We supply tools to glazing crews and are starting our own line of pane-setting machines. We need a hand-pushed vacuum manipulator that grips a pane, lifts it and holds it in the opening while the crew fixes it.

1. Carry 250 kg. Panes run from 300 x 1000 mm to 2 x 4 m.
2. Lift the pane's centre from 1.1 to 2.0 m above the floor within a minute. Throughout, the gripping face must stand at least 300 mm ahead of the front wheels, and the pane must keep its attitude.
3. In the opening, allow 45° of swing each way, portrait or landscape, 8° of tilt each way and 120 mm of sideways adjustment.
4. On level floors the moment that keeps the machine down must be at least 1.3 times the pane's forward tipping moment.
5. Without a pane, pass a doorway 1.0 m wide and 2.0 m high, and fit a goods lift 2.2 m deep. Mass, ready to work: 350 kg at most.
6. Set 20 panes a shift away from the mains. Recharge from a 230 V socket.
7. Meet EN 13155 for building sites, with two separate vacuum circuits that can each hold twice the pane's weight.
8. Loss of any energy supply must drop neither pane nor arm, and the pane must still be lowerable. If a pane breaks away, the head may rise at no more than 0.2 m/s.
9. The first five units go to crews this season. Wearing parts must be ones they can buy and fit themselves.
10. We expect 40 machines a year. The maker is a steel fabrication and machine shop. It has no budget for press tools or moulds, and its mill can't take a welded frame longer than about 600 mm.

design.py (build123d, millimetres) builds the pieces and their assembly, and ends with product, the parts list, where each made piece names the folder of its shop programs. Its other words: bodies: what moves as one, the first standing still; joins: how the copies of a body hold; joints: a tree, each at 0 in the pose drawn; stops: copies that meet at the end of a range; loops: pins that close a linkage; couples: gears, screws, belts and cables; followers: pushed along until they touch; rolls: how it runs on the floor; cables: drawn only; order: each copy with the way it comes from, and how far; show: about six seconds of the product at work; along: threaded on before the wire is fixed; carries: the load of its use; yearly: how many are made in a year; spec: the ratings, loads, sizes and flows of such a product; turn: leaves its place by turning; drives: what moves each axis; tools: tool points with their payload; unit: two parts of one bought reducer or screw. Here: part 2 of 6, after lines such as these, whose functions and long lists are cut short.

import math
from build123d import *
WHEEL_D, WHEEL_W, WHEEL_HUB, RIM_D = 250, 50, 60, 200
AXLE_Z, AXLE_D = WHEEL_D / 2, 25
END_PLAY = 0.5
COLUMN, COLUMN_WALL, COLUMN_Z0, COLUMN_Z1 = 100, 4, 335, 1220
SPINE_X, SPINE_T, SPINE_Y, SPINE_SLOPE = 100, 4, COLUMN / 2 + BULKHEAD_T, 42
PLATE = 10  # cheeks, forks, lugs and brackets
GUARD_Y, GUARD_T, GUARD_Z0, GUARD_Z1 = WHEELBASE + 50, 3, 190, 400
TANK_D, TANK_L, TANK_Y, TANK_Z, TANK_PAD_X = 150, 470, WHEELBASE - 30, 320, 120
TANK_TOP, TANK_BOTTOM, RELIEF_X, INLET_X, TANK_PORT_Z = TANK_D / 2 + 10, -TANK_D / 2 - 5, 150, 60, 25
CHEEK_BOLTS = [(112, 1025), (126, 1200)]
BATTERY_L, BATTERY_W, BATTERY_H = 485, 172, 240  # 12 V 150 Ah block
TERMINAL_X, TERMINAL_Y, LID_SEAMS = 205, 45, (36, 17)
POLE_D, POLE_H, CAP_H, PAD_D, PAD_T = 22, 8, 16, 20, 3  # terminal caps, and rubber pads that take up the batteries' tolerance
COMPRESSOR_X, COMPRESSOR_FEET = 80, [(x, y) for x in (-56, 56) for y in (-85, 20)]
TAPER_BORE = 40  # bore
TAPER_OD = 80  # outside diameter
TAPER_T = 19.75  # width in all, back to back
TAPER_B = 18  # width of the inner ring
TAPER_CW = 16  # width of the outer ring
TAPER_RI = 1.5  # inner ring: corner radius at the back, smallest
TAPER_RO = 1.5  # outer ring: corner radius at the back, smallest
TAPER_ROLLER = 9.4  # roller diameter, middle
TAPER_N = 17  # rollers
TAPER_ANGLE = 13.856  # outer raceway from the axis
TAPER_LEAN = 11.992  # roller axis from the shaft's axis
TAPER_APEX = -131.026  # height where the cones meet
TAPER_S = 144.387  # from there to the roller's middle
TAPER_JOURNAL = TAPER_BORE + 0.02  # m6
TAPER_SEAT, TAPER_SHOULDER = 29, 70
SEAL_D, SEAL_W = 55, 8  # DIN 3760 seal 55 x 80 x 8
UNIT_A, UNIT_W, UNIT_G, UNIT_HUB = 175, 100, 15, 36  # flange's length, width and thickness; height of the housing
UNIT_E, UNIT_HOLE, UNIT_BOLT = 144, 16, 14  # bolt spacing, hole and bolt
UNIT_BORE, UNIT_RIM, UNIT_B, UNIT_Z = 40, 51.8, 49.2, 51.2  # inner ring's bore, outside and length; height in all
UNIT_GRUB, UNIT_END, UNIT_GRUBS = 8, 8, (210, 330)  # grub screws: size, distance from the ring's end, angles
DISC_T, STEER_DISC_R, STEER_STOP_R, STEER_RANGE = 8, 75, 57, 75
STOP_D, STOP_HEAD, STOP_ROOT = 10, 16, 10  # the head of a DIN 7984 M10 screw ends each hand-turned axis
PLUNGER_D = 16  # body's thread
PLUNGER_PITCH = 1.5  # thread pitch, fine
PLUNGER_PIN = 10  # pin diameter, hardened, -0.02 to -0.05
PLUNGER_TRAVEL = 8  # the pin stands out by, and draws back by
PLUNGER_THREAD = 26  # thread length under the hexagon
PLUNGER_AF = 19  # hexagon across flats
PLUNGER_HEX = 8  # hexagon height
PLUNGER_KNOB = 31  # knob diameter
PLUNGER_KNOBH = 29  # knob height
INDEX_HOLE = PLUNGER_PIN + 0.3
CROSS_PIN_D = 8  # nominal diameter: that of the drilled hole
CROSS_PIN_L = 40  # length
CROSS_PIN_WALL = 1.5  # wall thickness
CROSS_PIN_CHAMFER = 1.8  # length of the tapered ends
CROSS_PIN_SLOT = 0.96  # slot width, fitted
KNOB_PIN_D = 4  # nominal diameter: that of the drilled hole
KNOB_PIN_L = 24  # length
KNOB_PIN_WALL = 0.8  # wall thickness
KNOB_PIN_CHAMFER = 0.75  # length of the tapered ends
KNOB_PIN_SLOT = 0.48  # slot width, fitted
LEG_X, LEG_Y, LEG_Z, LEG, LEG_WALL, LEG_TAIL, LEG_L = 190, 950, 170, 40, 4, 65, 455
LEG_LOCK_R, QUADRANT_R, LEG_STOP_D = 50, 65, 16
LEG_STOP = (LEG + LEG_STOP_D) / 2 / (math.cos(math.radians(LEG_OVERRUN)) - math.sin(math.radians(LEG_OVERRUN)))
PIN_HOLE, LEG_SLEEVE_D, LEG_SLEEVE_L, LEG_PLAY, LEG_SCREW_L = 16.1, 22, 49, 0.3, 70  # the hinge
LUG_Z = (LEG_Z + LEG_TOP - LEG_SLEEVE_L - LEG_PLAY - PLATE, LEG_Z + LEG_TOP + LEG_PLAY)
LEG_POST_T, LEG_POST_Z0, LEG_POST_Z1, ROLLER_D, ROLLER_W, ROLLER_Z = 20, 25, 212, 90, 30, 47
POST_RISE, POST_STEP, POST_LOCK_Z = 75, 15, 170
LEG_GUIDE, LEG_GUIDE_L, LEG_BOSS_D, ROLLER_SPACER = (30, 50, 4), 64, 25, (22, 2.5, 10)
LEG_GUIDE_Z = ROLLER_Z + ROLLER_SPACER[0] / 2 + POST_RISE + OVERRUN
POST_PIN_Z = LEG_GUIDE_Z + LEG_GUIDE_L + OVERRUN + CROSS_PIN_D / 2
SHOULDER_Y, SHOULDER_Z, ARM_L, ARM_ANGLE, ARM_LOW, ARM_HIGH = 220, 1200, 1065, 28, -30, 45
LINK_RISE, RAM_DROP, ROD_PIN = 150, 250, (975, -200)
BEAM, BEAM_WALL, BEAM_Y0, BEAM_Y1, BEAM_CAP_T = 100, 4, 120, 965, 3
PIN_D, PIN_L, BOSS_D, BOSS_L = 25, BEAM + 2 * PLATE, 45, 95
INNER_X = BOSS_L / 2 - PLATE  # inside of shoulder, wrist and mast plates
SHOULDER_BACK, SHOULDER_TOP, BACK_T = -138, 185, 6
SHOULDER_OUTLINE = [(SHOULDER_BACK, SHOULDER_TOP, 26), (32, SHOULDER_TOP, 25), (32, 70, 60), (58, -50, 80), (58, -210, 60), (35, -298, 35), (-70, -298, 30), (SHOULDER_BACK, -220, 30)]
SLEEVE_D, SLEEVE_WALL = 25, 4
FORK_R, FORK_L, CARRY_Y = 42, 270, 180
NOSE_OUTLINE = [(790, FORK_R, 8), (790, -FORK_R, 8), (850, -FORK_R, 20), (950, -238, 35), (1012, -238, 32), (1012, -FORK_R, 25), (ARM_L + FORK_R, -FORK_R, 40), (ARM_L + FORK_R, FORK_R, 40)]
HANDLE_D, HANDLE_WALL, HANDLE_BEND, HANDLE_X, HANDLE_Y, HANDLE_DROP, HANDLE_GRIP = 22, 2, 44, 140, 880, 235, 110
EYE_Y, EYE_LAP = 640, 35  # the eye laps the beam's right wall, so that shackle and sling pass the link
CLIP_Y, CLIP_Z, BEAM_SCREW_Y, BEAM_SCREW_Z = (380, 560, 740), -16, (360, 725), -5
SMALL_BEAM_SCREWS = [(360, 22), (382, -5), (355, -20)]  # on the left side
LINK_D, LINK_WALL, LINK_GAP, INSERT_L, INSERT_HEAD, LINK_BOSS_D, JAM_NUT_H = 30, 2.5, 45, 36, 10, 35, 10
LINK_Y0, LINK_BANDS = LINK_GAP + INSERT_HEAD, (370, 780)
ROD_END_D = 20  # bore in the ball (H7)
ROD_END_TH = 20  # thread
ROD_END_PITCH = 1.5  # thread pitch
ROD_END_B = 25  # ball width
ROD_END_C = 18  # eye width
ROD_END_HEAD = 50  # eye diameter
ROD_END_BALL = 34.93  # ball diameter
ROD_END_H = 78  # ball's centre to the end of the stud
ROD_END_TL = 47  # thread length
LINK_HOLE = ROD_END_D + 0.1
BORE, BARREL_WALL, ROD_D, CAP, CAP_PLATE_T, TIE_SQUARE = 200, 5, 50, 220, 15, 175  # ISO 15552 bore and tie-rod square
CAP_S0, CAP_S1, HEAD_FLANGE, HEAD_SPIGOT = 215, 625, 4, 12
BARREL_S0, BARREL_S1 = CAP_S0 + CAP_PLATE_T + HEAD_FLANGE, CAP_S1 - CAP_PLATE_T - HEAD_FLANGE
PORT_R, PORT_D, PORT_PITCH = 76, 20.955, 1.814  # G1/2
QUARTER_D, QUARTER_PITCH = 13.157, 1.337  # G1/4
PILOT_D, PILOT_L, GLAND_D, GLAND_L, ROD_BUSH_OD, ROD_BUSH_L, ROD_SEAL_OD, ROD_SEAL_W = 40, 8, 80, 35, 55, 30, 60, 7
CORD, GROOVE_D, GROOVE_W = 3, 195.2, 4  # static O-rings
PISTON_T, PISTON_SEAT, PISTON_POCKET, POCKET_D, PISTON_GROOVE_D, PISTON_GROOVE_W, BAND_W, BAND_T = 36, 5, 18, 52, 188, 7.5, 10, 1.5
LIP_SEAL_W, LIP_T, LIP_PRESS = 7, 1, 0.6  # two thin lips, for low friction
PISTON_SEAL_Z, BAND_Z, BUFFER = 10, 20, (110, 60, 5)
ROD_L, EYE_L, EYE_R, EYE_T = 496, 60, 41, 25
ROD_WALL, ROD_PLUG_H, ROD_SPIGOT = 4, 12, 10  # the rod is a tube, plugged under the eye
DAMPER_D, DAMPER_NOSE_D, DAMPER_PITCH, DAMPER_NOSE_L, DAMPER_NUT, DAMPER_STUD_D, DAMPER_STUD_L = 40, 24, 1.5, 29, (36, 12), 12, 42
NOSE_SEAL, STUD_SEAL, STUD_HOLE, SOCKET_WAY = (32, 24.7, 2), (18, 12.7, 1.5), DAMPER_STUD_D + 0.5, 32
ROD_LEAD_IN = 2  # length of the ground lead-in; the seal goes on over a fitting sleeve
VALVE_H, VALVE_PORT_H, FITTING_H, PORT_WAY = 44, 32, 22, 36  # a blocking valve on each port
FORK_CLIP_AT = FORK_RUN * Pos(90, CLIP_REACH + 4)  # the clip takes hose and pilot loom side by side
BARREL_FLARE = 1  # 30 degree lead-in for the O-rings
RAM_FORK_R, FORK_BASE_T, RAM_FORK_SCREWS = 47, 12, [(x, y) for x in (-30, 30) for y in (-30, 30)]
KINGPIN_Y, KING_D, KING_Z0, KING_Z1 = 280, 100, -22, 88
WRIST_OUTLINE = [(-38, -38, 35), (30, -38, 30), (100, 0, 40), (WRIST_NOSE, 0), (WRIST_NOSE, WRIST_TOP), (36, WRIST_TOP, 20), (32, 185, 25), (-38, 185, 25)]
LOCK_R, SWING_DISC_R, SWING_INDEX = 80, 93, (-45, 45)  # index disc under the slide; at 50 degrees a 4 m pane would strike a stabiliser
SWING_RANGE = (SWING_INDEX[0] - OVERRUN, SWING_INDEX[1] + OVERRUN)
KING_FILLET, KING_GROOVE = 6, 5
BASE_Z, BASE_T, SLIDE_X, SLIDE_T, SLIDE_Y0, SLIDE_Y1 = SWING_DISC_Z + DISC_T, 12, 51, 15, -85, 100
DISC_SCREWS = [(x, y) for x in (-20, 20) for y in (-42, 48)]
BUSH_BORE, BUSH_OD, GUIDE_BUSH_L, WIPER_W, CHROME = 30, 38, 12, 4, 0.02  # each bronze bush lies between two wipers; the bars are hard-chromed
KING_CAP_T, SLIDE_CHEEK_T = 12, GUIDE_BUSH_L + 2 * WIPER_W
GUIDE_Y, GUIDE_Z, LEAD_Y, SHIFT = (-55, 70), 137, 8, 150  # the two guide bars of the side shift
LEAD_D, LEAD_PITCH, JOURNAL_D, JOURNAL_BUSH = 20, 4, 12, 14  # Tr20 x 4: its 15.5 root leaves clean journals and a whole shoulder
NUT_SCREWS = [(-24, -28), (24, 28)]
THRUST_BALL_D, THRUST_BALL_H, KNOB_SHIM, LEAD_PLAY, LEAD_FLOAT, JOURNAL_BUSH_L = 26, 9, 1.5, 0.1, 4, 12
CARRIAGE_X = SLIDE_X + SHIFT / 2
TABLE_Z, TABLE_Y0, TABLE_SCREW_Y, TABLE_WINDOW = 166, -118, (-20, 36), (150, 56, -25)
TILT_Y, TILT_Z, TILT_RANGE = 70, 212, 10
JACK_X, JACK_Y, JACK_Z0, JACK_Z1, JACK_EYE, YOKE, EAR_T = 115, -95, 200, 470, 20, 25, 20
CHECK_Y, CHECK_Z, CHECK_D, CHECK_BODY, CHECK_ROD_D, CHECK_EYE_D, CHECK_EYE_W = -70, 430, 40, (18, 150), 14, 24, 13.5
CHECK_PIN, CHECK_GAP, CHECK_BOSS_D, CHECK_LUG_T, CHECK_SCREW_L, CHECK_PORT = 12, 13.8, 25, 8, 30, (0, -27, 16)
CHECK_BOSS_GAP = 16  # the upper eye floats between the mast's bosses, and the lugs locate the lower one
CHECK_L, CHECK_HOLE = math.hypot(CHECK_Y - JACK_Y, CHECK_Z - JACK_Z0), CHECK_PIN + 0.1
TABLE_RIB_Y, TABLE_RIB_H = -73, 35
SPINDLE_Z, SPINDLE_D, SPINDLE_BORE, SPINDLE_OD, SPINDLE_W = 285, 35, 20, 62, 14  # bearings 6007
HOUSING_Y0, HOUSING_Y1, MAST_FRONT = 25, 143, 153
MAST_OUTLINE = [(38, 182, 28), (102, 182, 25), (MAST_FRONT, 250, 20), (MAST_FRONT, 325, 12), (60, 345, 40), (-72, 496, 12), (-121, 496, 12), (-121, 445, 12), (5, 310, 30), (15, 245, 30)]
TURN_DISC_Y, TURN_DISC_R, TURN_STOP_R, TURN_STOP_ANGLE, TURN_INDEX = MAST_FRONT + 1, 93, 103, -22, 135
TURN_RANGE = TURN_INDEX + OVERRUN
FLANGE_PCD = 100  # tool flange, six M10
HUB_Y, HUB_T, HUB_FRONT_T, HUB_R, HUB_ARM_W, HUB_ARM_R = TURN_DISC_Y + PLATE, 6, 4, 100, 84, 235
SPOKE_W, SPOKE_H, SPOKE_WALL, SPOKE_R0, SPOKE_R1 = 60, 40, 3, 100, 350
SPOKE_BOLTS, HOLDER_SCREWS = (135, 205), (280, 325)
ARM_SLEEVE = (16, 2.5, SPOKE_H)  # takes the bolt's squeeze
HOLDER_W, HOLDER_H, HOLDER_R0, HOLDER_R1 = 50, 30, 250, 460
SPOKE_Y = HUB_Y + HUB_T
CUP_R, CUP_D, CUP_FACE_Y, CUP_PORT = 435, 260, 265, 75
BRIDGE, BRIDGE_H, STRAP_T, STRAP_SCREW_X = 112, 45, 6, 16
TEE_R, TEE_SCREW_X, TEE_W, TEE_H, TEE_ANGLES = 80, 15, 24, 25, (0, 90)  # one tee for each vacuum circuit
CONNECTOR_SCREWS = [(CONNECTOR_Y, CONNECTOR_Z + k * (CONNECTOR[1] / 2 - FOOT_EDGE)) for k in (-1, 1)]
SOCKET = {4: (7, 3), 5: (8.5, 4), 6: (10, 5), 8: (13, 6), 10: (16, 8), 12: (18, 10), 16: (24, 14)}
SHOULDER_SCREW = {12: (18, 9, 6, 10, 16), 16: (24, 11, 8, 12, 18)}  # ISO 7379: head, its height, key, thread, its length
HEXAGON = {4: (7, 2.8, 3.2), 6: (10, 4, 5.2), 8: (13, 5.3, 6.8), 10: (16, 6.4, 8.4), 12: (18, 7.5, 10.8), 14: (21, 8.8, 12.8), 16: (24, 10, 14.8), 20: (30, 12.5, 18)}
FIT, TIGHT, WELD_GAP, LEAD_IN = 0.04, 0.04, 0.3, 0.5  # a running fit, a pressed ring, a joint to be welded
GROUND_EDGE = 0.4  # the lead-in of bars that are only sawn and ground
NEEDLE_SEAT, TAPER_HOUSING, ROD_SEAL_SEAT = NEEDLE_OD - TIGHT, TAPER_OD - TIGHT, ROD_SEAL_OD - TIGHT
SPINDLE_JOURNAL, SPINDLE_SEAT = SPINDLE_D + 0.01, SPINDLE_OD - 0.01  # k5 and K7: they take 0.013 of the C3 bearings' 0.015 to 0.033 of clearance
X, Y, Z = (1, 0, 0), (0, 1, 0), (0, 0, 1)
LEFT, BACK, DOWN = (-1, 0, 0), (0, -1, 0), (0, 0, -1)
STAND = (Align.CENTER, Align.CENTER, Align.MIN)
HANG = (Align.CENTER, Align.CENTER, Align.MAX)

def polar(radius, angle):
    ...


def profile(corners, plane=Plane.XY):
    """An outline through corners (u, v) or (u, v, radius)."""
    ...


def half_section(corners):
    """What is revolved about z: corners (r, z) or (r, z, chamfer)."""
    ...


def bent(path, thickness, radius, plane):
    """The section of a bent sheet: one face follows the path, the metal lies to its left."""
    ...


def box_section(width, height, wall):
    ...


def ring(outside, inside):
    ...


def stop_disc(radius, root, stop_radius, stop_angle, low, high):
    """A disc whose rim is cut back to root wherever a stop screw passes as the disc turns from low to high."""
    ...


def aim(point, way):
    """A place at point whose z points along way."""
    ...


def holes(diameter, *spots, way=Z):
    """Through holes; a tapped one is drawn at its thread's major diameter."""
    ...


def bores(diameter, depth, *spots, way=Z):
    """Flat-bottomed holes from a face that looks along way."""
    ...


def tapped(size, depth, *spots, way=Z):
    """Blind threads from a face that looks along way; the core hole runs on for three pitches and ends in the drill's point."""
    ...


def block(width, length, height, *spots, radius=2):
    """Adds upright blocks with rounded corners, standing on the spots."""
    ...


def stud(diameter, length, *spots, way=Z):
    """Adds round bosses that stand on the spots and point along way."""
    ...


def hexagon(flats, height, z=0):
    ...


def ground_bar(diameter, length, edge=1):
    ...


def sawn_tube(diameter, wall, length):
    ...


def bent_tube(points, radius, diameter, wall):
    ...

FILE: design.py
def make_hinge_lug():
    root = SPINE_X - LEG_X
    with BuildPart() as lug:
        extrude(profile([(root, -30), (22, -30, 20), (46, -5, 20), (46, 46, 16), (8, 46, 12), (-30, 28, 20), (root, 28)]), amount=PLATE)
        holes(PIN_HOLE, (0, 0))
        holes(LEG_STOP_D + WELD_GAP, (LEG_STOP, LEG_STOP))
        holes(PLUNGER_D, (-LEG_LOCK_R, 0))
    return lug.part


def make_leg_stop():
    with BuildPart() as stop:
        stud(LEG_STOP_D, LUG_Z[1] + PLATE - LUG_Z[0])
    return stop.part


def make_leg():
    with BuildPart() as leg:
        extrude(box_section(LEG, LEG, LEG_WALL), amount=LEG_TAIL + LEG_L)
        holes(LEG_SLEEVE_D + 0.25, (0, 0, LEG_TAIL), way=Y)
    return leg.part


def make_leg_sleeve():
    with BuildPart() as sleeve:
        extrude(ring(LEG_SLEEVE_D, PIN_HOLE), amount=LEG_SLEEVE_L)
    return sleeve.part


def make_leg_quadrant():
    with BuildPart() as quadrant:
        with BuildSketch():
            Circle(QUADRANT_R)
            Polygon((0, 0), *[polar(2 * QUADRANT_R, a) for a in (165, 225, 285)], align=None, mode=Mode.INTERSECT)
            Circle(LEG / 2 - 2)
        extrude(amount=DISC_T)
        holes(LEG_SLEEVE_D + WELD_GAP, (0, 0))
        holes(INDEX_HOLE, polar(LEG_LOCK_R, 180), polar(LEG_LOCK_R, 270))
    return quadrant.part


def make_leg_guide():
    with BuildPart() as guide:
        extrude(box_section(*LEG_GUIDE), amount=LEG_GUIDE_L)
        bores(PLUNGER_D, LEG_GUIDE[1] / 2, (0, LEG_GUIDE[1] / 2, POST_LOCK_Z - LEG_GUIDE_Z), way=Y)
    return guide.part


def make_leg_boss():
    with BuildPart() as boss:
        extrude(ring(LEG_BOSS_D, PLUNGER_D), amount=PLATE)
    return boss.part


def make_leg_post():
    with BuildPart() as post:
        block(LEG_POST_T, LEG, LEG_POST_Z1 - LEG_POST_Z0)
        holes(12, (0, 0, ROLLER_Z - LEG_POST_Z0), way=X)
        holes(CROSS_PIN_D, (0, 0, POST_PIN_Z - LEG_POST_Z0), way=X)
        holes(INDEX_HOLE, *[(0, 0, POST_LOCK_Z - LEG_POST_Z0 - rise) for rise in range(0, POST_RISE + 1, POST_STEP)], way=Y)
    return post.part


def make_roller_spacer():
    return sawn_tube(*ROLLER_SPACER)


# ---------------------------------------------------------------- arm


def make_shoulder_plate():
    with BuildPart() as plate:
        extrude(profile(SHOULDER_OUTLINE), amount=PLATE)
        holes(BOSS_D + WELD_GAP, (0, 0), (0, -RAM_DROP))
        holes(LINK_HOLE, (0, LINK_RISE))
        holes(SLEEVE_D + WELD_GAP, *[(y - SHOULDER_Y, z - SHOULDER_Z) for y, z in CHEEK_BOLTS])
    return plate.part


def make_shoulder_back():
    with BuildPart() as back:
        extrude(bent([(0, 90), (0, 0), (390, 0)], BACK_T, 20, Plane.YZ), amount=INNER_X, both=True)
    return back.part


SHOULDER_SLEEVE = (SLEEVE_D, SLEEVE_WALL, COLUMN - 0.4)


def make_shoulder_sleeve():
    return sawn_tube(*SHOULDER_SLEEVE)


def make_pivot_boss():
    with BuildPart() as boss:
        revolve(half_section([(NEEDLE_SEAT / 2, -BOSS_L / 2, LEAD_IN), (BOSS_D / 2, -BOSS_L / 2, 1), (BOSS_D / 2, BOSS_L / 2, 1), (NEEDLE_SEAT / 2, BOSS_L / 2, LEAD_IN)]), Axis.Z)
    return boss.part


def make_pivot_pin():
    return ground_bar(PIN_D, PIN_L)


def make_beam():
    with BuildPart() as beam:
        extrude(box_section(BEAM, BEAM, BEAM_WALL), amount=BEAM_Y1 - BEAM_Y0)
        bores(4, BEAM_WALL, *[(BEAM / 2, -CLIP_Z, y - BEAM_Y0) for y in CLIP_Y], way=X)
        bores(6, BEAM_WALL, *[(-BEAM / 2, -BEAM_SCREW_Z, y - BEAM_Y0) for y in BEAM_SCREW_Y], way=LEFT)
        bores(4, BEAM_WALL, *[(-BEAM / 2, -z, y - BEAM_Y0) for y, z in SMALL_BEAM_SCREWS], way=LEFT)
    return beam.part


def make_beam_cap():
    with BuildPart() as cap:
        block(BEAM - BEAM_WALL, BEAM - BEAM_WALL, BEAM_CAP_T, radius=6)
        holes(6, (0, 0))  # vent
    return cap.part


def make_beam_fork():
    with BuildPart() as fork:
        extrude(profile([(-FORK_R, -FORK_R, FORK_R - 2), (FORK_L, -FORK_R, 8), (FORK_L, FORK_R, 8), (-FORK_R, FORK_R, FORK_R - 2)]), amount=PLATE)
        holes(PIN_D, (0, 0))
        holes(6, (CARRY_Y - BRIDGE / 2, 10), (CARRY_Y + BRIDGE / 2, 10))
    return fork.part


def make_beam_nose():
    with BuildPart() as nose:
        extrude(profile(NOSE_OUTLINE), amount=PLATE)
        holes(PIN_D, (ARM_L, 0), ROD_PIN)
    return nose.part


def make_lifting_eye():
    with BuildPart() as eye:
        extrude(profile([(-50, -EYE_LAP, 8), (50, -EYE_LAP, 8), (50, 0, 8), (20, 42, 18), (-20, 42, 18), (-50, 0, 8)]), amount=PLATE)
        holes(18, (0, 21))
    return eye.part


def make_guide_handle():
    out = HANDLE_X - PIN_L / 2
    return bent_tube([(0, 0, 0), (out, 0, 0), (out, 0, -HANDLE_DROP)], HANDLE_BEND, HANDLE_D, HANDLE_WALL)


LINK_TUBE = (LINK_D, LINK_WALL, ARM_L - 2 * LINK_Y0)
LINK_BOSS_L = INNER_X - (ROD_END_B + END_PLAY) / 2


def make_link_tube():
    return sawn_tube(*LINK_TUBE)


def make_link_boss():
    """Bears the link's bolt right beside the ball, so that the bolt is sheared, not bent."""
    with BuildPart() as boss:
        extrude(ring(LINK_BOSS_D, LINK_HOLE), amount=LINK_BOSS_L)
    return boss.part


def make_link_insert():
    bore, spigot = ROD_END_TH / 2, LINK_D / 2 - LINK_WALL - 0.1
    with BuildPart() as insert:
        revolve(half_section([(bore, 0), (LINK_D / 2, 0, 1), (LINK_D / 2, INSERT_HEAD), (spigot, INSERT_HEAD), (spigot, INSERT_L, 1), (bore, INSERT_L)]), Axis.Z)
    return insert.part


# ---------------------------------------------------------------- lift cylinder

TIE_SPOTS = [(x * TIE_SQUARE / 2, y * TIE_SQUARE / 2) for x in (-1, 1) for y in (-1, 1)]
BARREL_L = BARREL_S1 - BARREL_S0


def make_barrel():
    r, flare, lead = BORE / 2, BARREL_FLARE, BARREL_FLARE / math.tan(math.radians(30))
    with BuildPart() as barrel:
        revolve(half_section([(r + flare, 0), (r + BARREL_WALL, 0), (r + BARREL_WALL, BARREL_L), (r + flare, BARREL_L), (r, BARREL_L - lead), (r, lead)]), Axis.Z)
    return barrel.part


def make_rear_cap():
    with BuildPart() as cap:
        block(CAP, CAP, CAP_PLATE_T, radius=8)
        holes(17, *TIE_SPOTS)
        holes(PILOT_D + WELD_GAP, (0, 0))
        holes(PORT_WAY, (0, -PORT_R), (0, PORT_R))
        holes(10, *RAM_FORK_SCREWS)
    return cap.part


def make_front_cap():
    with BuildPart() as cap:
        block(CAP, CAP, CAP_PLATE_T, radius=8)
        holes(17, *TIE_SPOTS)
        holes(GLAND_D + WELD_GAP, (0, 0))
        holes(PORT_WAY, (0, -PORT_R))
    return cap.part


def head_rim():
    """Flange, spigot and O-ring groove of both cylinder heads, from the outer face at z = 0 inward."""
    spigot, groove = BORE / 2 - 0.1, HEAD_FLANGE + (HEAD_SPIGOT - GROOVE_W) / 2
    return [(BORE / 2 + BARREL_WALL, 0, LEAD_IN), (BORE / 2 + BARREL_WALL, HEAD_FLANGE), (spigot, HEAD_FLANGE), (spigot, groove), (GROOVE_D / 2, groove), (GROOVE_D / 2, groove + GROOVE_W),
        (spigot, groove + GROOVE_W), (spigot, HEAD_FLANGE + HEAD_SPIGOT, 1)]


def make_rear_head():
    with BuildPart() as head:
        revolve(half_section([(0, -PILOT_L), (PILOT_D / 2, -PILOT_L, 1), (PILOT_D / 2, 0), *head_rim(), (0, HEAD_FLANGE + HEAD_SPIGOT)]), Axis.Z)
        holes(STUD_HOLE, (0, 0))
        holes(PORT_D, (0, -PORT_R))
        holes(QUARTER_D, (0, PORT_R))
    return head.part


def make_front_head():
    seal, bush = ROD_SEAL_W - GLAND_L, ROD_SEAL_W + ROD_BUSH_L - GLAND_L
    gland = [(ROD_D / 2 + 1, HEAD_FLANGE + HEAD_SPIGOT), (ROD_D / 2 + 1, bush), (ROD_BUSH_OD / 2, bush), (ROD_BUSH_OD / 2, seal, LEAD_IN), (ROD_SEAL_SEAT / 2, seal),
        (ROD_SEAL_SEAT / 2, -GLAND_L, LEAD_IN)]
    with BuildPart() as head:
        revolve(half_section([(GLAND_D / 2, -GLAND_L, 2), (GLAND_D / 2, 0), *head_rim(), *gland]), Axis.Z)
        holes(PORT_D, (0, PORT_R))
    return head.part


PISTON_HOLE = DAMPER_NOSE_D + 0.5


def make_piston():
    rim, seal, band = BORE / 2 - 0.25, PISTON_SEAL_Z - PISTON_GROOVE_W / 2, BORE / 2 - BAND_T - FIT
    grooves = [(rim, seal), (PISTON_GROOVE_D / 2, seal), (PISTON_GROOVE_D / 2, seal + PISTON_GROOVE_W), (rim, seal + PISTON_GROOVE_W), (rim, BAND_Z), (band, BAND_Z), (band, BAND_Z + BAND_W),
        (rim, BAND_Z + BAND_W)]
    seat, hole = ROD_D / 2 + FIT, PISTON_HOLE / 2
    middle = [(seat, PISTON_T, LEAD_IN), (seat, PISTON_T - PISTON_SEAT), (hole, PISTON_T - PISTON_SEAT), (hole, PISTON_POCKET), (POCKET_D / 2, PISTON_POCKET), (POCKET_D / 2, 0, LEAD_IN)]
    with BuildPart() as piston:
        revolve(half_section([(rim, 0, 1), *grooves, (rim, PISTON_T, 1), *middle]), Axis.Z)
    return piston.part


def make_piston_rod():
    r, bore = (ROD_D - FIT) / 2, ROD_D / 2 - ROD_WALL  # ground; the black hard chrome brings it to size
    with BuildPart() as rod:
        revolve(half_section([(bore, 0), (r, 0, GROUND_EDGE), (r, ROD_L - ROD_LEAD_IN), (r - GROUND_EDGE, ROD_L), (bore, ROD_L)]), Axis.Z)
    return rod.part


def make_rod_plug():
    r, spigot, hole = ROD_D / 2 - LEAD_IN, ROD_D / 2 - ROD_WALL - 0.15, STUD_HOLE / 2
    with BuildPart() as plug:
        revolve(half_section([(hole, -ROD_SPIGOT), (spigot, -ROD_SPIGOT, 1), (spigot, 0), (r, 0), (r, ROD_PLUG_H, 1), (hole, ROD_PLUG_H)]), Axis.Z)
    return plug.part


def make_rod_eye():
    with BuildPart() as eye:
        extrude(profile([(-EYE_L, -ROD_D / 2), (-20, -EYE_R, 30), (EYE_R, -EYE_R, EYE_R - 2), (EYE_R, EYE_R, EYE_R - 2), (-20, EYE_R, 30), (-EYE_L, ROD_D / 2)]), amount=EYE_T)
        holes(BOSS_D + WELD_GAP, (0, 0))
        tapped(DAMPER_STUD_D, 20, (-EYE_L, 0, EYE_T / 2), way=LEFT)
    return eye.part


def make_cylinder_fork():
    r, end = RAM_FORK_R, CAP_S0 - FORK_BASE_T
    with BuildPart() as fork:
        extrude(profile([(-r, -r, r - 2), (end, -r), (end, r), (-r, r, r - 2)]), amount=PLATE)
        holes(PIN_D, (0, 0))
        holes(4, FORK_CLIP_AT.position)
    return fork.part


def make_fork_base():
    with BuildPart() as base:
        block(PIN_L + 14, 2 * RAM_FORK_R + 10, FORK_BASE_T, radius=5)
        holes(11, *RAM_FORK_SCREWS)
        holes(SOCKET_WAY, (0, 0))
    return base.part


# ---------------------------------------------------------------- wrist and head


def make_wrist_plate():
    with BuildPart() as plate:
        extrude(profile(WRIST_OUTLINE), amount=PLATE)
        holes(BOSS_D + WELD_GAP, (0, 0))
        holes(LINK_HOLE, (0, LINK_RISE))
    return plate.part


def make_wrist_deck():
    x, ear, rear = BOSS_L / 2, LOCK_R + 16, 68 - KINGPIN_Y
    with BuildPart() as deck:
        extrude(profile([(-x, rear), (x, rear), (x, -70, 30), (ear, -18, 20), (ear, 18, 20), (36, 62, 40), (-36, 62, 40), (-ear, 18, 20), (-ear, -18, 20), (-x, -70, 30)]), amount=PLATE)
        holes(KING_D + WELD_GAP, (0, 0))
        holes(PLUNGER_D, (LOCK_R, 0))
        holes(STOP_D, (-LOCK_R, 0))
    return deck.part


def make_wrist_floor():
    with BuildPart() as floor:
        extrude(profile([(-INNER_X, 110 - KINGPIN_Y), (INNER_X, 110 - KINGPIN_Y), (INNER_X, -40), (-INNER_X, -40)]), amount=PLATE)
        holes(KING_D + WELD_GAP, (0, 0))
    return floor.part


def make_wrist_web():
    with BuildPart() as web:
        Box(2 * INNER_X, 55, BACK_T, align=STAND)
    return web.part


def make_kingpin_boss():
    seat, land = TAPER_HOUSING / 2, TAPER_SHOULDER / 2
    with BuildPart() as boss:
        revolve(half_section([(seat, KING_Z0, 1), (KING_D / 2, KING_Z0, 2), (KING_D / 2, KING_Z1, 1), (seat, KING_Z1, 1), (seat, KING_Z1 - TAPER_SEAT), (land, KING_Z1 - TAPER_SEAT),
            (land, KING_Z0 + TAPER_SEAT), (seat, KING_Z0 + TAPER_SEAT)]), Axis.Z)
    return boss.part


KING_LOW, KING_HIGH = KING_Z0 + TAPER_SEAT - TAPER_T, KING_Z1 - TAPER_SEAT + TAPER_T  # the backs of the two inner rings


def make_kingpin():
    end, top = KING_LOW + END_PLAY, BASE_Z + BASE_T
    with BuildPart() as pin:
        revolve(half_section([(0, end), (TAPER_JOURNAL / 2, end, 1), (TAPER_JOURNAL / 2, KING_HIGH), (SEAL_D / 2, KING_HIGH, 1), (SEAL_D / 2, BASE_Z), (TAPER_BORE / 2, BASE_Z),
            (TAPER_BORE / 2, top, KING_GROOVE), (0, top)]), Axis.Z)
        tapped(16, 32, (0, 0, end), way=DOWN)
    return pin.part


def make_kingpin_cap():
    with BuildPart() as cap:
        revolve(half_section([(8.5, 0), (SEAL_D / 2, 0, 1), (SEAL_D / 2, KING_CAP_T, 1), (8.5, KING_CAP_T)]), Axis.Z)
    return cap.part


def make_swing_disc():
    with BuildPart() as disc:
        extrude(stop_disc(SWING_DISC_R, LOCK_R - STOP_ROOT, LOCK_R, 180, *SWING_RANGE), amount=DISC_T)
        holes(SEAL_D + 2 * KING_FILLET + 5, (0, 0))
        holes(6, *DISC_SCREWS)
        holes(INDEX_HOLE, *[polar(LOCK_R, -a) for a in range(SWING_INDEX[0], SWING_INDEX[1] + 1, 15)])
    return disc.part


def make_swing_base():
    with BuildPart() as base:
        block(2 * SLIDE_X, SLIDE_Y1 - SLIDE_Y0, BASE_T, (0, (SLIDE_Y0 + SLIDE_Y1) / 2, 0), radius=3)
        holes(TAPER_BORE + WELD_GAP, (0, 0))
        holes(6.6, *DISC_SCREWS)
        holes(6, *NUT_SCREWS)
    return base.part


def make_slide_cheek():
    low, high = BASE_Z + BASE_T, TABLE_Z - 2
    with BuildPart() as cheek:
        extrude(profile([(SLIDE_Y0 + 3, low), (SLIDE_Y1 - 3, low), (SLIDE_Y1 - 3, high, 15), (SLIDE_Y0 + 3, high, 15)]), amount=SLIDE_CHEEK_T)
        holes(BUSH_OD, *[(y, GUIDE_Z) for y in GUIDE_Y])
        with BuildSketch():
            with Locations((LEAD_Y, high)):
                SlotCenterToCenter(2 * (high - GUIDE_Z), THRUST_BALL_D + 4, rotation=90)
        extrude(amount=SLIDE_CHEEK_T, mode=Mode.SUBTRACT)
    return cheek.part


GUIDE_L = 2 * (CARRIAGE_X + SLIDE_T)
THRUST_X = (CARRIAGE_X - LEAD_PLAY / 2 - THRUST_BALL_H, (GUIDE_L + LEAD_PLAY) / 2)
KNOB_X = THRUST_X[1] + THRUST_BALL_H + KNOB_SHIM


def make_guide_bar():
    return ground_bar(BUSH_BORE - CHROME, GUIDE_L)


def make_carriage_end():
    low = BASE_Z + BASE_T + 3
    with BuildPart() as end:
        extrude(profile([(SLIDE_Y0, low, 20), (SLIDE_Y1, low, 20), (SLIDE_Y1, TABLE_Z), (SLIDE_Y0, TABLE_Z)]), amount=SLIDE_T)
        holes(BUSH_BORE, *[(y, GUIDE_Z) for y in GUIDE_Y])
        holes(JOURNAL_BUSH, (LEAD_Y, GUIDE_Z))
        tapped(8, 18, *[(y, TABLE_Z, SLIDE_T / 2) for y in TABLE_SCREW_Y], way=Y)
    return end.part


TABLE_SCREWS = [(k * (CARRIAGE_X + SLIDE_T / 2), y) for k in (-1, 1) for y in TABLE_SCREW_Y]


def make_carriage_table():
    x = GUIDE_L / 2
    with BuildPart() as table:
        extrude(profile([(-x, TABLE_Y0, 25), (x, TABLE_Y0, 25), (x, SLIDE_Y1 + 8, 8), (-x, SLIDE_Y1 + 8, 8)]), amount=PLATE)
        with BuildSketch():
            with Locations((0, TABLE_WINDOW[2])):
                RectangleRounded(*TABLE_WINDOW[:2], 20)
        extrude(amount=PLATE, mode=Mode.SUBTRACT)
        holes(9, *TABLE_SCREWS)
    return table.part


def make_tilt_lug():
    foot = TABLE_Z + PLATE - TILT_Z
    with BuildPart() as lug:
        extrude(profile([(-50, foot), (32, foot), (27, 27, 22), (-22, 27, 22)]), amount=PLATE)
        holes(PIN_D, (0, 0))
    return lug.part


def make_cylinder_ear():
    foot = TABLE_Z + PLATE - JACK_Z0
    with BuildPart() as ear:
        extrude(profile([(-18, foot), (34, foot), (14, 18, 14), (-18, 18, 14)]), amount=EAR_T)
        holes(12, (0, 0))
    return ear.part


def make_table_rib():
    with BuildPart() as rib:
        Box(YOKE_L - 2 * EAR_T, TABLE_RIB_H, PLATE, align=STAND)
    return rib.part


def make_check_lug():
    foot, rib = TABLE_Z + PLATE - JACK_Z0, TABLE_RIB_Y - JACK_Y
    with BuildPart() as lug:
        extrude(profile([(-18, foot), (rib, foot), (rib, foot + TABLE_RIB_H), (8, 18, 12), (-18, 18, 14)]), amount=CHECK_LUG_T)
        holes(CHECK_HOLE, (0, 0))
    return lug.part


def make_check_boss():
    with BuildPart() as boss:
        extrude(ring(CHECK_BOSS_D, CHECK_HOLE), amount=INNER_X - CHECK_BOSS_GAP / 2)
    return boss.part


def make_mast_plate():
    with BuildPart() as plate:
        extrude(profile(MAST_OUTLINE), amount=PLATE)
        holes(BOSS_D + WELD_GAP, (TILT_Y, TILT_Z))
        holes(4, *CONNECTOR_SCREWS)
        holes(CHECK_HOLE, (CHECK_Y, CHECK_Z))
        with Locations((JACK_Y, JACK_Z1)):
            Box(YOKE + WELD_GAP, YOKE + WELD_GAP, PLATE, align=STAND, mode=Mode.SUBTRACT)
    return plate.part


YOKE_L = 2 * JACK_X - JACK_EYE


def make_tilt_yoke():
    with BuildPart() as yoke:
        Box(YOKE, YOKE, YOKE_L)
        tapped(12, 22, (0, 0, YOKE_L / 2))
        tapped(12, 22, (0, 0, -YOKE_L / 2), way=DOWN)
    return yoke.part


HOUSING_L = HOUSING_Y1 - HOUSING_Y0


def make_spindle_housing():
    seat, land = SPINDLE_SEAT / 2, SPINDLE_OD / 2 - 3
    with BuildPart() as housing:
        revolve(half_section([(seat, 0, LEAD_IN), (INNER_X, 0, 1), (INNER_X, HOUSING_L, 1), (seat, HOUSING_L, LEAD_IN), (seat, HOUSING_L - SPINDLE_W), (land, HOUSING_L - SPINDLE_W),
            (land, SPINDLE_W), (seat, SPINDLE_W)]), Axis.Z)
    return housing.part


SPINDLE_THREAD, SPINDLE_PITCH, SPINDLE_RELIEF = 14, 1.5, 3.15  # M35 x 1.5 for a KM7 locknut


def make_spindle():
    r, journal, collar, end = SPINDLE_D / 2, SPINDLE_JOURNAL / 2, TURN_DISC_Y - HOUSING_Y0, SPOKE_Y - HOUSING_Y0
    relief = [(r, -SPINDLE_RELIEF), (r - 1.2, -SPINDLE_RELIEF), (r - 1.2, 0), (journal, 0)]
    with BuildPart() as spindle:
        revolve(half_section([(SPINDLE_BORE / 2, -SPINDLE_THREAD, 1.5), (r, -SPINDLE_THREAD, 1), *relief, (journal, HOUSING_L), (22, HOUSING_L), (22, collar), (r, collar), (r, end, 1),
            (SPINDLE_BORE / 2, end, 1.5)]), Axis.Z)
    return spindle.part


SPINDLE_SPACER = (40, 2, HOUSING_L - 2 * SPINDLE_W)


def make_spindle_spacer():
    return sawn_tube(*SPINDLE_SPACER)


def make_lock_lug():
    with BuildPart() as lug:
        extrude(profile([(BOSS_L / 2, -48), (112, -58, 14), (112, -15, 12), (96, 22, 15), (BOSS_L / 2, 30)]), amount=PLATE)
        holes(PLUNGER_D, (LOCK_R, 0))
        holes(STOP_D, polar(TURN_STOP_R, TURN_STOP_ANGLE))
    return lug.part


FLANGE_SCREWS = [polar(FLANGE_PCD / 2, 60 * k) for k in range(6)]
TEE_SCREWS = [(-TEE_SCREW_X, TEE_R), (TEE_SCREW_X, TEE_R), (TEE_R, TEE_SCREW_X), (TEE_R, -TEE_SCREW_X)]
SPOKE_ANGLES = (45, 135, 225, 315)


def make_turn_disc():
    with BuildPart() as disc:
        extrude(stop_disc(TURN_STOP_R + 8, TURN_DISC_R, TURN_STOP_R, TURN_STOP_ANGLE, -TURN_RANGE, TURN_RANGE), amount=PLATE)
        holes(SPINDLE_D + WELD_GAP, (0, 0))
        holes(10, *FLANGE_SCREWS)
        holes(INDEX_HOLE, *[polar(LOCK_R, a) for a in range(-TURN_INDEX, TURN_INDEX + 1, 45)])
    return disc.part


def hub_star():
    with BuildSketch() as sketch:
        Circle(HUB_R)
        for angle in SPOKE_ANGLES[:2]:
            RectangleRounded(2 * HUB_ARM_R, HUB_ARM_W, 25, rotation=angle)
        fillet([v for v in sketch.vertices() if abs(math.hypot(v.X, v.Y) - HUB_R) < 0.1 and min(abs(v.X), abs(v.Y)) > 1], 30)
    return sketch.sketch


def make_hub_plate():
    with BuildPart() as plate:
        extrude(hub_star(), amount=HUB_T)
        holes(SPINDLE_D + WELD_GAP, (0, 0))
        holes(11, *FLANGE_SCREWS, *[polar(r, a) for r in SPOKE_BOLTS for a in SPOKE_ANGLES])
        holes(5, *TEE_SCREWS)
    return plate.part


def make_hub_front():
    with BuildPart() as plate:
        extrude(hub_star(), amount=HUB_FRONT_T)
        holes(FLANGE_PCD + 30, (0, 0))
        holes(11, *[polar(r, a) for r in SPOKE_BOLTS for a in SPOKE_ANGLES])
    return plate.part


def make_cup_arm():
    with BuildPart() as arm:
        extrude(box_section(SPOKE_W, SPOKE_H, SPOKE_WALL), amount=SPOKE_R1 - SPOKE_R0)
        holes(ARM_SLEEVE[0] + 0.25, *[(0, 0, r - SPOKE_R0) for r in SPOKE_BOLTS], way=Y)
        bores(9, SPOKE_WALL, *[(0, -SPOKE_H / 2, r - SPOKE_R0) for r in HOLDER_SCREWS], way=BACK)
    return arm.part


def make_arm_sleeve():
    return sawn_tube(*ARM_SLEEVE)


def make_cup_holder():
    length = HOLDER_R1 - HOLDER_R0
    with BuildPart() as holder:
        block(HOLDER_W, HOLDER_H, length, radius=4)
        holes(8, *[(0, 0, r - HOLDER_R0) for r in HOLDER_SCREWS], way=Y)
        holes(16.5, (0, 0, CUP_R - HOLDER_R0), way=Y)
        tapped(6, 14, (-STRAP_SCREW_X, 0, length), (STRAP_SCREW_X, 0, length))
    return holder.part


def make_handle_strap():
    with BuildPart() as strap:
        block(BRIDGE + 22, HOLDER_H - 4, STRAP_T, radius=6)
        holes(6.6, (-STRAP_SCREW_X, 0), (STRAP_SCREW_X, 0))
        holes(6, (-BRIDGE / 2, 0), (BRIDGE / 2, 0))
    return strap.part


# ---------------------------------------------------------------- standard parts


def make_cap_screw(size, length, height=None):
    head, key = SOCKET[size]
    height = height or size
    with BuildPart() as screw:
        revolve(half_section([(0, -length), (size / 2, -length, 0.6), (size / 2, 0), (head / 2, 0), (head / 2, height, size / 12), (0, height)]), Axis.Z)
        with BuildSketch(Plane.XY.offset(height)):
            RegularPolygon(key / 2, 6, major_radius=False)
        extrude(amount=-0.55 * height, mode=Mode.SUBTRACT)
    return screw.part


def make_button_screw(size, length):
    head, height = 1.75 * size, 0.55 * size
    with BuildPart() as screw:
        revolve(half_section([(0, -length), (size / 2, -length, 0.6), (size / 2, 0), (head / 2, 0), (head / 2, 0.15 * height), (0.38 * head, 0.7 * height), (0.24 * head, height),
            (0, height)]), Axis.Z)
        with BuildSketch(Plane.XY.offset(height)):
            RegularPolygon(size / 3.1, 6, major_radius=False)
        extrude(amount=-0.6 * height, mode=Mode.SUBTRACT)
    return screw.part


def make_hex_bolt(size, length):
    with BuildPart() as bolt:
        revolve(half_section([(0, -length), (size / 2, -length, 0.6), (size / 2, 0), (0, 0)]), Axis.Z)
        hexagon(*HEXAGON[size][:2])
    return bolt.part


def make_set_screw(size, length):
    with BuildPart() as screw:
        revolve(half_section([(0, -length), (size / 2, -length, 0.6), (size / 2, 0), (0, 0)]), Axis.Z)
        with BuildSketch():
            RegularPolygon(size / 4, 6, major_radius=False)
        extrude(amount=-size / 2, mode=Mode.SUBTRACT)
    return screw.part


def make_nut(size, flats=None, height=None, nylon=False):
    flats, height = flats or HEXAGON[size][0], height or HEXAGON[size][2]
    with BuildPart() as nut:
        hexagon(flats, height)
        if nylon:
            stud(0.9 * flats, max(0.3 * size, 1.8), (0, 0, height))
        holes(size, (0, 0))
    return nut.part


def make_shoulder_screw(length, shank=16):
    head, height, key, size, end = SHOULDER_SCREW[shank]
    r = (shank - FIT) / 2
    with BuildPart() as screw:
        revolve(half_section([(0, -length - end), (size / 2, -length - end, 0.6), (size / 2, -length), (r, -length), (r, 0), (head / 2, 0), (head / 2, height, 1), (0, height)]), Axis.Z)
        with BuildSketch(Plane.XY.offset(height)):
            RegularPolygon(key / 2, 6, major_radius=False)
        extrude(amount=-6, mode=Mode.SUBTRACT)
    return screw.part


def make_rod(diameter, length):
    with BuildPart() as rod:
        Cylinder(diameter / 2, length, align=HANG)
    return rod.part


def make_ring(outside, inside, width):
    with BuildPart() as part:
        extrude(ring(outside, inside), amount=width)
    return part.part


def make_o_ring(bore, cord):
    with BuildPart() as part:
        Torus((bore + cord) / 2, cord / 2)
    return part.part


def make_lip_seal():
    """Drawn free: its lips stand into the barrel's wall."""
    root, tip, half = PISTON_GROOVE_D / 2, BORE / 2 + LIP_PRESS, LIP_SEAL_W / 2
    lip = [(root, half), (root + 2.5, half), (root + 2.5, 1.5), (tip - LIP_T, half), (tip, half - LIP_T / 2), (root + 4, 0.5)]
    with BuildPart() as seal:
        revolve(half_section([(r, -z) for r, z in lip] + lip[::-1]), Axis.Z)
    return seal.part

def make_thrust_bearing():
    with BuildPart() as bearing:
        extrude(ring(THRUST_BALL_D, JOURNAL_D), amount=THRUST_BALL_H)
        extrude(ring(THRUST_BALL_D, THRUST_BALL_D - 2).moved(Pos(0, 0, THRUST_BALL_H / 3)), amount=THRUST_BALL_H / 3, mode=Mode.SUBTRACT)
    return bearing.part


def make_unit_housing():
    """With the insert's outer ring and seals"""
    ear = (UNIT_A - UNIT_E) / 2
    lean = math.degrees(math.acos((UNIT_W / 2 - ear) / (UNIT_E / 2)))
    (u, v), (p, q) = polar(UNIT_W / 2, lean), polar(ear, lean)
    with BuildPart() as housing:
        with BuildSketch():
            Circle(UNIT_W / 2)
            with Locations((-UNIT_E / 2, 0), (UNIT_E / 2, 0)):
                Circle(ear)
            right = [(u, -v), (UNIT_E / 2 + p, -q), (UNIT_E / 2 + p, q), (u, v)]
            Polygon(*right, *[(-x, -y) for x, y in right], align=None)
        extrude(amount=UNIT_G)
        with Locations((0, 0, UNIT_G)):
            Cone(UNIT_W / 2 - 2, UNIT_W / 2 - 4, UNIT_HUB - UNIT_G, align=STAND)
        stud(7, UNIT_W / 2 + 8, (0, 0, (UNIT_G + UNIT_HUB) / 2), way=BACK)  # the grease nipple
        bores(UNIT_W - 14, 5, (0, 0, 0), way=DOWN)
        holes(UNIT_RIM + 0.1, (0, 0))
        holes(UNIT_HOLE, (-UNIT_E / 2, 0), (UNIT_E / 2, 0))
    return housing.part


def grub_spots(radius):
    return [aim((*polar(radius, angle), UNIT_Z - UNIT_END), (*polar(1, angle), 0)) for angle in UNIT_GRUBS]


def make_unit_ring():
    low = UNIT_Z - UNIT_B
    with BuildPart() as inner:
        revolve(half_section([(UNIT_BORE / 2, low, 1), (UNIT_RIM / 2, low, 0.6), (UNIT_RIM / 2, UNIT_Z, 0.6), (UNIT_BORE / 2, UNIT_Z, 1)]), Axis.Z)
        with Locations(*grub_spots(UNIT_RIM / 2)):
            Cylinder(UNIT_GRUB / 2, UNIT_RIM / 4, align=HANG, mode=Mode.SUBTRACT)
    return inner.part


def make_flanged_bush(bore, outside, length, flange, thickness):
    with BuildPart() as bush:
        revolve(half_section([(bore / 2, thickness), (flange / 2, thickness), (flange / 2, 0), (outside / 2, 0), (outside / 2, thickness - length, 0.4), (bore / 2, thickness - length)]),
            Axis.Z)
    return bush.part


def make_taper_outer_ring():
    slope = math.tan(math.radians(TAPER_ANGLE))
    with BuildPart() as ring:
        Cylinder(TAPER_OD / 2, TAPER_CW, align=(Align.CENTER, Align.CENTER, Align.MIN))
        fillet(ring.edges().filter_by(GeomType.CIRCLE).sort_by(Axis.Z)[0], TAPER_RO)
        Cone(0.04 - TAPER_APEX * slope, 0.04 + (TAPER_CW - TAPER_APEX) * slope, TAPER_CW, align=(Align.CENTER, Align.CENTER, Align.MIN), mode=Mode.SUBTRACT)
    return ring.part


def make_taper_inner_ring():
    half = math.radians(TAPER_ANGLE - TAPER_LEAN)  # the roller's own taper
    slope = math.tan(math.radians(TAPER_LEAN) - half)
    long = 0.68 * TAPER_B
    low, high = TAPER_T - 0.87 * TAPER_B, TAPER_T - 0.19 * TAPER_B  # the raceway lies between two ribs
    r_low, r_high = (low - TAPER_APEX) * slope + 0.05, (high - TAPER_APEX) * slope + 0.05
    cage = (TAPER_BORE + TAPER_OD) / 4 + 0.2 * TAPER_ROLLER
    flare = 0.41 * TAPER_B * math.tan(math.radians(TAPER_LEAN))
    with BuildPart() as ring:
        with Locations((0, 0, (low + high) / 2)):
            Cone(cage - flare, cage + flare, 0.82 * TAPER_B)
            Cone(cage - flare - 0.12 * TAPER_ROLLER, cage + flare - 0.12 * TAPER_ROLLER, 0.82 * TAPER_B, mode=Mode.SUBTRACT)
        with Locations(*[Rot(0, 0, 360 * k / TAPER_N) * Pos(0, 0, TAPER_APEX) * Rot(0, TAPER_LEAN, 0) * Pos(0, 0, TAPER_S) for k in range(TAPER_N)]):
            Cone((TAPER_S - long / 2) * math.tan(half), (TAPER_S + long / 2) * math.tan(half), long)
        with BuildSketch(Plane.XZ):
            Polygon((TAPER_BORE / 2, TAPER_T - TAPER_B), (r_low + 0.12 * TAPER_ROLLER, TAPER_T - TAPER_B), (r_low + 0.12 * TAPER_ROLLER, low), (r_low, low), (r_high, high),
                    (r_high + 0.35 * TAPER_ROLLER, high), (r_high + 0.35 * TAPER_ROLLER, TAPER_T), (TAPER_BORE / 2, TAPER_T), align=None)
        revolve(axis=Axis.Z)
        fillet(ring.edges().filter_by(GeomType.CIRCLE).group_by(Axis.Z)[-1].sort_by(SortBy.RADIUS)[0], TAPER_RI)
    return ring.part


def make_shaft_seal(bore, outside, width):
    with BuildPart() as seal:
        revolve(half_section([(bore / 2, 0), (outside / 2, 0), (outside / 2, width), (outside / 2 - 1.5, width), (outside / 2 - 1.5, 2), (bore / 2 + 1.5, 2), (bore / 2 + 1.5, width - 1),
            (bore / 2, width - 1)]), Axis.Z)
    return seal.part


def make_locknut():
    with BuildPart() as nut:
        revolve(half_section([(SPINDLE_D / 2, 0), (22, 0), (26, 2), (26, 9), (SPINDLE_D / 2, 9)]), Axis.Z)
        with PolarLocations(26, 4):
            Box(4, 5, 9, align=STAND, mode=Mode.SUBTRACT)
    return nut.part


def make_rod_end_body():
    with BuildPart() as body:
        with Locations(Location((0, 0, 0), (90, 0, 0))):
            Cylinder(ROD_END_HEAD / 2, ROD_END_C)
        fillet(body.edges().filter_by(GeomType.CIRCLE), ROD_END_C * 0.15)
        with BuildSketch(Plane.XZ):  # half of the neck and stud, turned about z
            with BuildLine():
                Polyline((0, -ROD_END_BALL / 4 - ROD_END_HEAD / 4), (ROD_END_TH * 0.58, -ROD_END_BALL / 4 - ROD_END_HEAD / 4), (ROD_END_TH * 0.56, -ROD_END_HEAD / 2 - ROD_END_PITCH), (ROD_END_TH / 2, ROD_END_TL - ROD_END_H), (ROD_END_TH / 2, ROD_END_PITCH - ROD_END_H), (ROD_END_TH / 2 - ROD_END_PITCH * 0.7, -ROD_END_H), (0, -ROD_END_H), close=True)
            make_face()
        revolve(axis=Axis.Z)
        with Locations(Location((0, ROD_END_C / 2, 0), (90, 0, 0)), Location((0, -ROD_END_C / 2, 0), (90, 0, 0))):
            Cylinder(ROD_END_BALL * 0.35 + ROD_END_HEAD * 0.15, ROD_END_C * 0.1, mode=Mode.SUBTRACT)  # the race lies a little below the eye's faces
        Sphere(ROD_END_BALL / 2 + 0.03, mode=Mode.SUBTRACT)
    return body.part


def make_rod_end_ball():
    with BuildPart() as ball:
        Sphere(ROD_END_BALL / 2)
        Box(ROD_END_BALL, ROD_END_B, ROD_END_BALL, mode=Mode.INTERSECT)
        with Locations(Location((0, 0, 0), (90, 0, 0))):
            Cylinder(ROD_END_D / 2, ROD_END_B, mode=Mode.SUBTRACT)
    return ball.part


def make_plunger_body():
    with BuildPart() as body:
        Cylinder(PLUNGER_D / 2, PLUNGER_THREAD, align=(Align.CENTER, Align.CENTER, Align.MAX))
        chamfer(body.edges().group_by(Axis.Z)[0], 0.6 * PLUNGER_PITCH)
        with BuildSketch():
            RegularPolygon(PLUNGER_AF / 2, 6, major_radius=False)
        extrude(amount=PLUNGER_HEX)
        Cylinder(PLUNGER_PIN / 2 + 0.03, 4 * PLUNGER_THREAD, mode=Mode.SUBTRACT)
    return body.part


def make_plunger_plunger():
    low, r = PLUNGER_HEX + 0.3, PLUNGER_KNOB / 2  # the knob's underside
    with BuildPart() as plunger:
        with Locations((0, 0, -PLUNGER_THREAD - PLUNGER_TRAVEL)):
            Cylinder(PLUNGER_PIN / 2, PLUNGER_THREAD + PLUNGER_TRAVEL + low + 1, align=(Align.CENTER, Align.CENTER, Align.MIN))
        chamfer(plunger.edges().group_by(Axis.Z)[0], 0.08 * PLUNGER_PIN)
        with BuildSketch(Plane.XZ):
            with BuildLine():
                neck = Spline((0.62 * r, low), (0.94 * r, low + 0.55 * PLUNGER_KNOBH), tangents=((-0.1, 1), (1, 0.9)))
                rim = ThreePointArc(neck @ 1, (r, low + 0.65 * PLUNGER_KNOBH), (0.93 * r, low + 0.76 * PLUNGER_KNOBH))
                crown = Spline(rim @ 1, (0, low + PLUNGER_KNOBH), tangents=((-0.6, 0.5), (-1, 0)))
                Polyline(crown @ 1, (0, low), neck @ 0)
            make_face()
        revolve(axis=Axis.Z)
    return plunger.part


def make_cross_pin():
    with BuildPart() as pin:
        with Locations((0, 0, -CROSS_PIN_L / 2)):
            Cylinder(CROSS_PIN_D / 2, CROSS_PIN_L)
            chamfer(pin.edges().filter_by(GeomType.CIRCLE), CROSS_PIN_CHAMFER, 0.5 * CROSS_PIN_WALL)
            Cylinder(CROSS_PIN_D / 2 - CROSS_PIN_WALL, CROSS_PIN_L, mode=Mode.SUBTRACT)
        with Locations((0, -CROSS_PIN_D / 2, -CROSS_PIN_L / 2)):
            Box(CROSS_PIN_SLOT, CROSS_PIN_D, CROSS_PIN_L, mode=Mode.SUBTRACT)
    return pin.part


def make_knob_pin():
    with BuildPart() as pin:
        with Locations((0, 0, -KNOB_PIN_L / 2)):
            Cylinder(KNOB_PIN_D / 2, KNOB_PIN_L)
            chamfer(pin.edges().filter_by(GeomType.CIRCLE), KNOB_PIN_CHAMFER, 0.5 * KNOB_PIN_WALL)
            Cylinder(KNOB_PIN_D / 2 - KNOB_PIN_WALL, KNOB_PIN_L, mode=Mode.SUBTRACT)
        with Locations((0, -KNOB_PIN_D / 2, -KNOB_PIN_L / 2)):
            Box(KNOB_PIN_SLOT, KNOB_PIN_D, KNOB_PIN_L, mode=Mode.SUBTRACT)
    return pin.part


# ---------------------------------------------------------------- bought units


def make_wheel_centre():
    with BuildPart() as centre:
        extrude(ring(RIM_D, RIM_D - 16), amount=WHEEL_W / 2, both=True)
        Cylinder(28, WHEEL_HUB)
        with PolarLocations(58, 5):
            Box(72, 20, WHEEL_W - 8)
        holes(AXLE_D, (0, 0))
    return centre.part


def make_tyre():
    with BuildPart() as tyre:
        extrude(ring(WHEEL_D, RIM_D), amount=WHEEL_W / 2, both=True)
        fillet(tyre.edges().filter_by(GeomType.CIRCLE).sort_by(SortBy.RADIUS)[-2:], 9)
    return tyre.part


def make_roller():
    with BuildPart() as roller:
        extrude(ring(ROLLER_D, 16.1), amount=ROLLER_W - END_PLAY)
        fillet(roller.edges().filter_by(GeomType.CIRCLE).sort_by(SortBy.RADIUS)[-2:], 8)
    return roller.part


def make_battery():
    with BuildPart() as battery:
        block(BATTERY_L, BATTERY_W, BATTERY_H, radius=6)
        fillet(battery.edges().group_by(Axis.Z)[0], 5)
        with BuildSketch(*[Plane.XY.offset(BATTERY_H - drop) for drop in LID_SEAMS]):  # the seams of lid and top cover
            Rectangle(BATTERY_L + 2, BATTERY_W + 2)
            RectangleRounded(BATTERY_L - 4, BATTERY_W - 4, 4, mode=Mode.SUBTRACT)
        extrude(amount=3, mode=Mode.SUBTRACT)
        stud(POLE_D, POLE_H, *[(x, TERMINAL_Y, BATTERY_H) for x in (-TERMINAL_X, TERMINAL_X)])
        bores(8, 12, *[(x, TERMINAL_Y, BATTERY_H + POLE_H) for x in (-TERMINAL_X, TERMINAL_X)])
        stud(16, 3, *[(x, -10, BATTERY_H) for x in range(-150, 151, 60)])
    return battery.part


def make_pole_cap(height=CAP_H):
    """A terminal bolt with its lug in an insulating cap; the taller one holds the main fuse."""
    with BuildPart() as cap:
        revolve(half_section([(0, -10), (4, -10), (4, 0), (POLE_D / 2 + 1, 0), (POLE_D / 2 + 1, 1 - POLE_H), (15, 1 - POLE_H), (15, height - POLE_H, 2), (0, height - POLE_H)]), Axis.Z)
    return cap.part


def make_receiver():
    with BuildPart() as tank:
        Cylinder(TANK_D / 2, TANK_L, rotation=(0, 90, 0))
        fillet(tank.edges().filter_by(GeomType.CIRCLE), 55)
        stud(TANK_D + 5, 6, (-TANK_L / 2 + 58, 0, 0), (TANK_L / 2 - 64, 0, 0), way=X)
        stud(36, GUARD_Y - TANK_Y, (-TANK_PAD_X, 0, 0), (TANK_PAD_X, 0, 0), way=Y)
        bores(10, 18, (-TANK_PAD_X, GUARD_Y - TANK_Y, 0), (TANK_PAD_X, GUARD_Y - TANK_Y, 0), way=Y)
        stud(26, TANK_TOP, (RELIEF_X, 0, 0), (INLET_X, 0, 0))
        stud(26, TANK_TOP, (-COMPRESSOR_X, 0, TANK_PORT_Z), (0, 0, TANK_PORT_Z), way=BACK)  # second inlet and outlet
        stud(26, -TANK_BOTTOM, (-RELIEF_X, 0, 0), way=DOWN)  # drain
        bores(QUARTER_D, 12, (RELIEF_X, 0, TANK_TOP))
        bores(QUARTER_D, 12, (-RELIEF_X, 0, TANK_BOTTOM), way=DOWN)
    return tank.part


def make_relief_valve():
    with BuildPart() as valve:
        stud(QUARTER_D, 10, way=DOWN)
        hexagon(19, 10)
        stud(15, 34)
    return valve.part
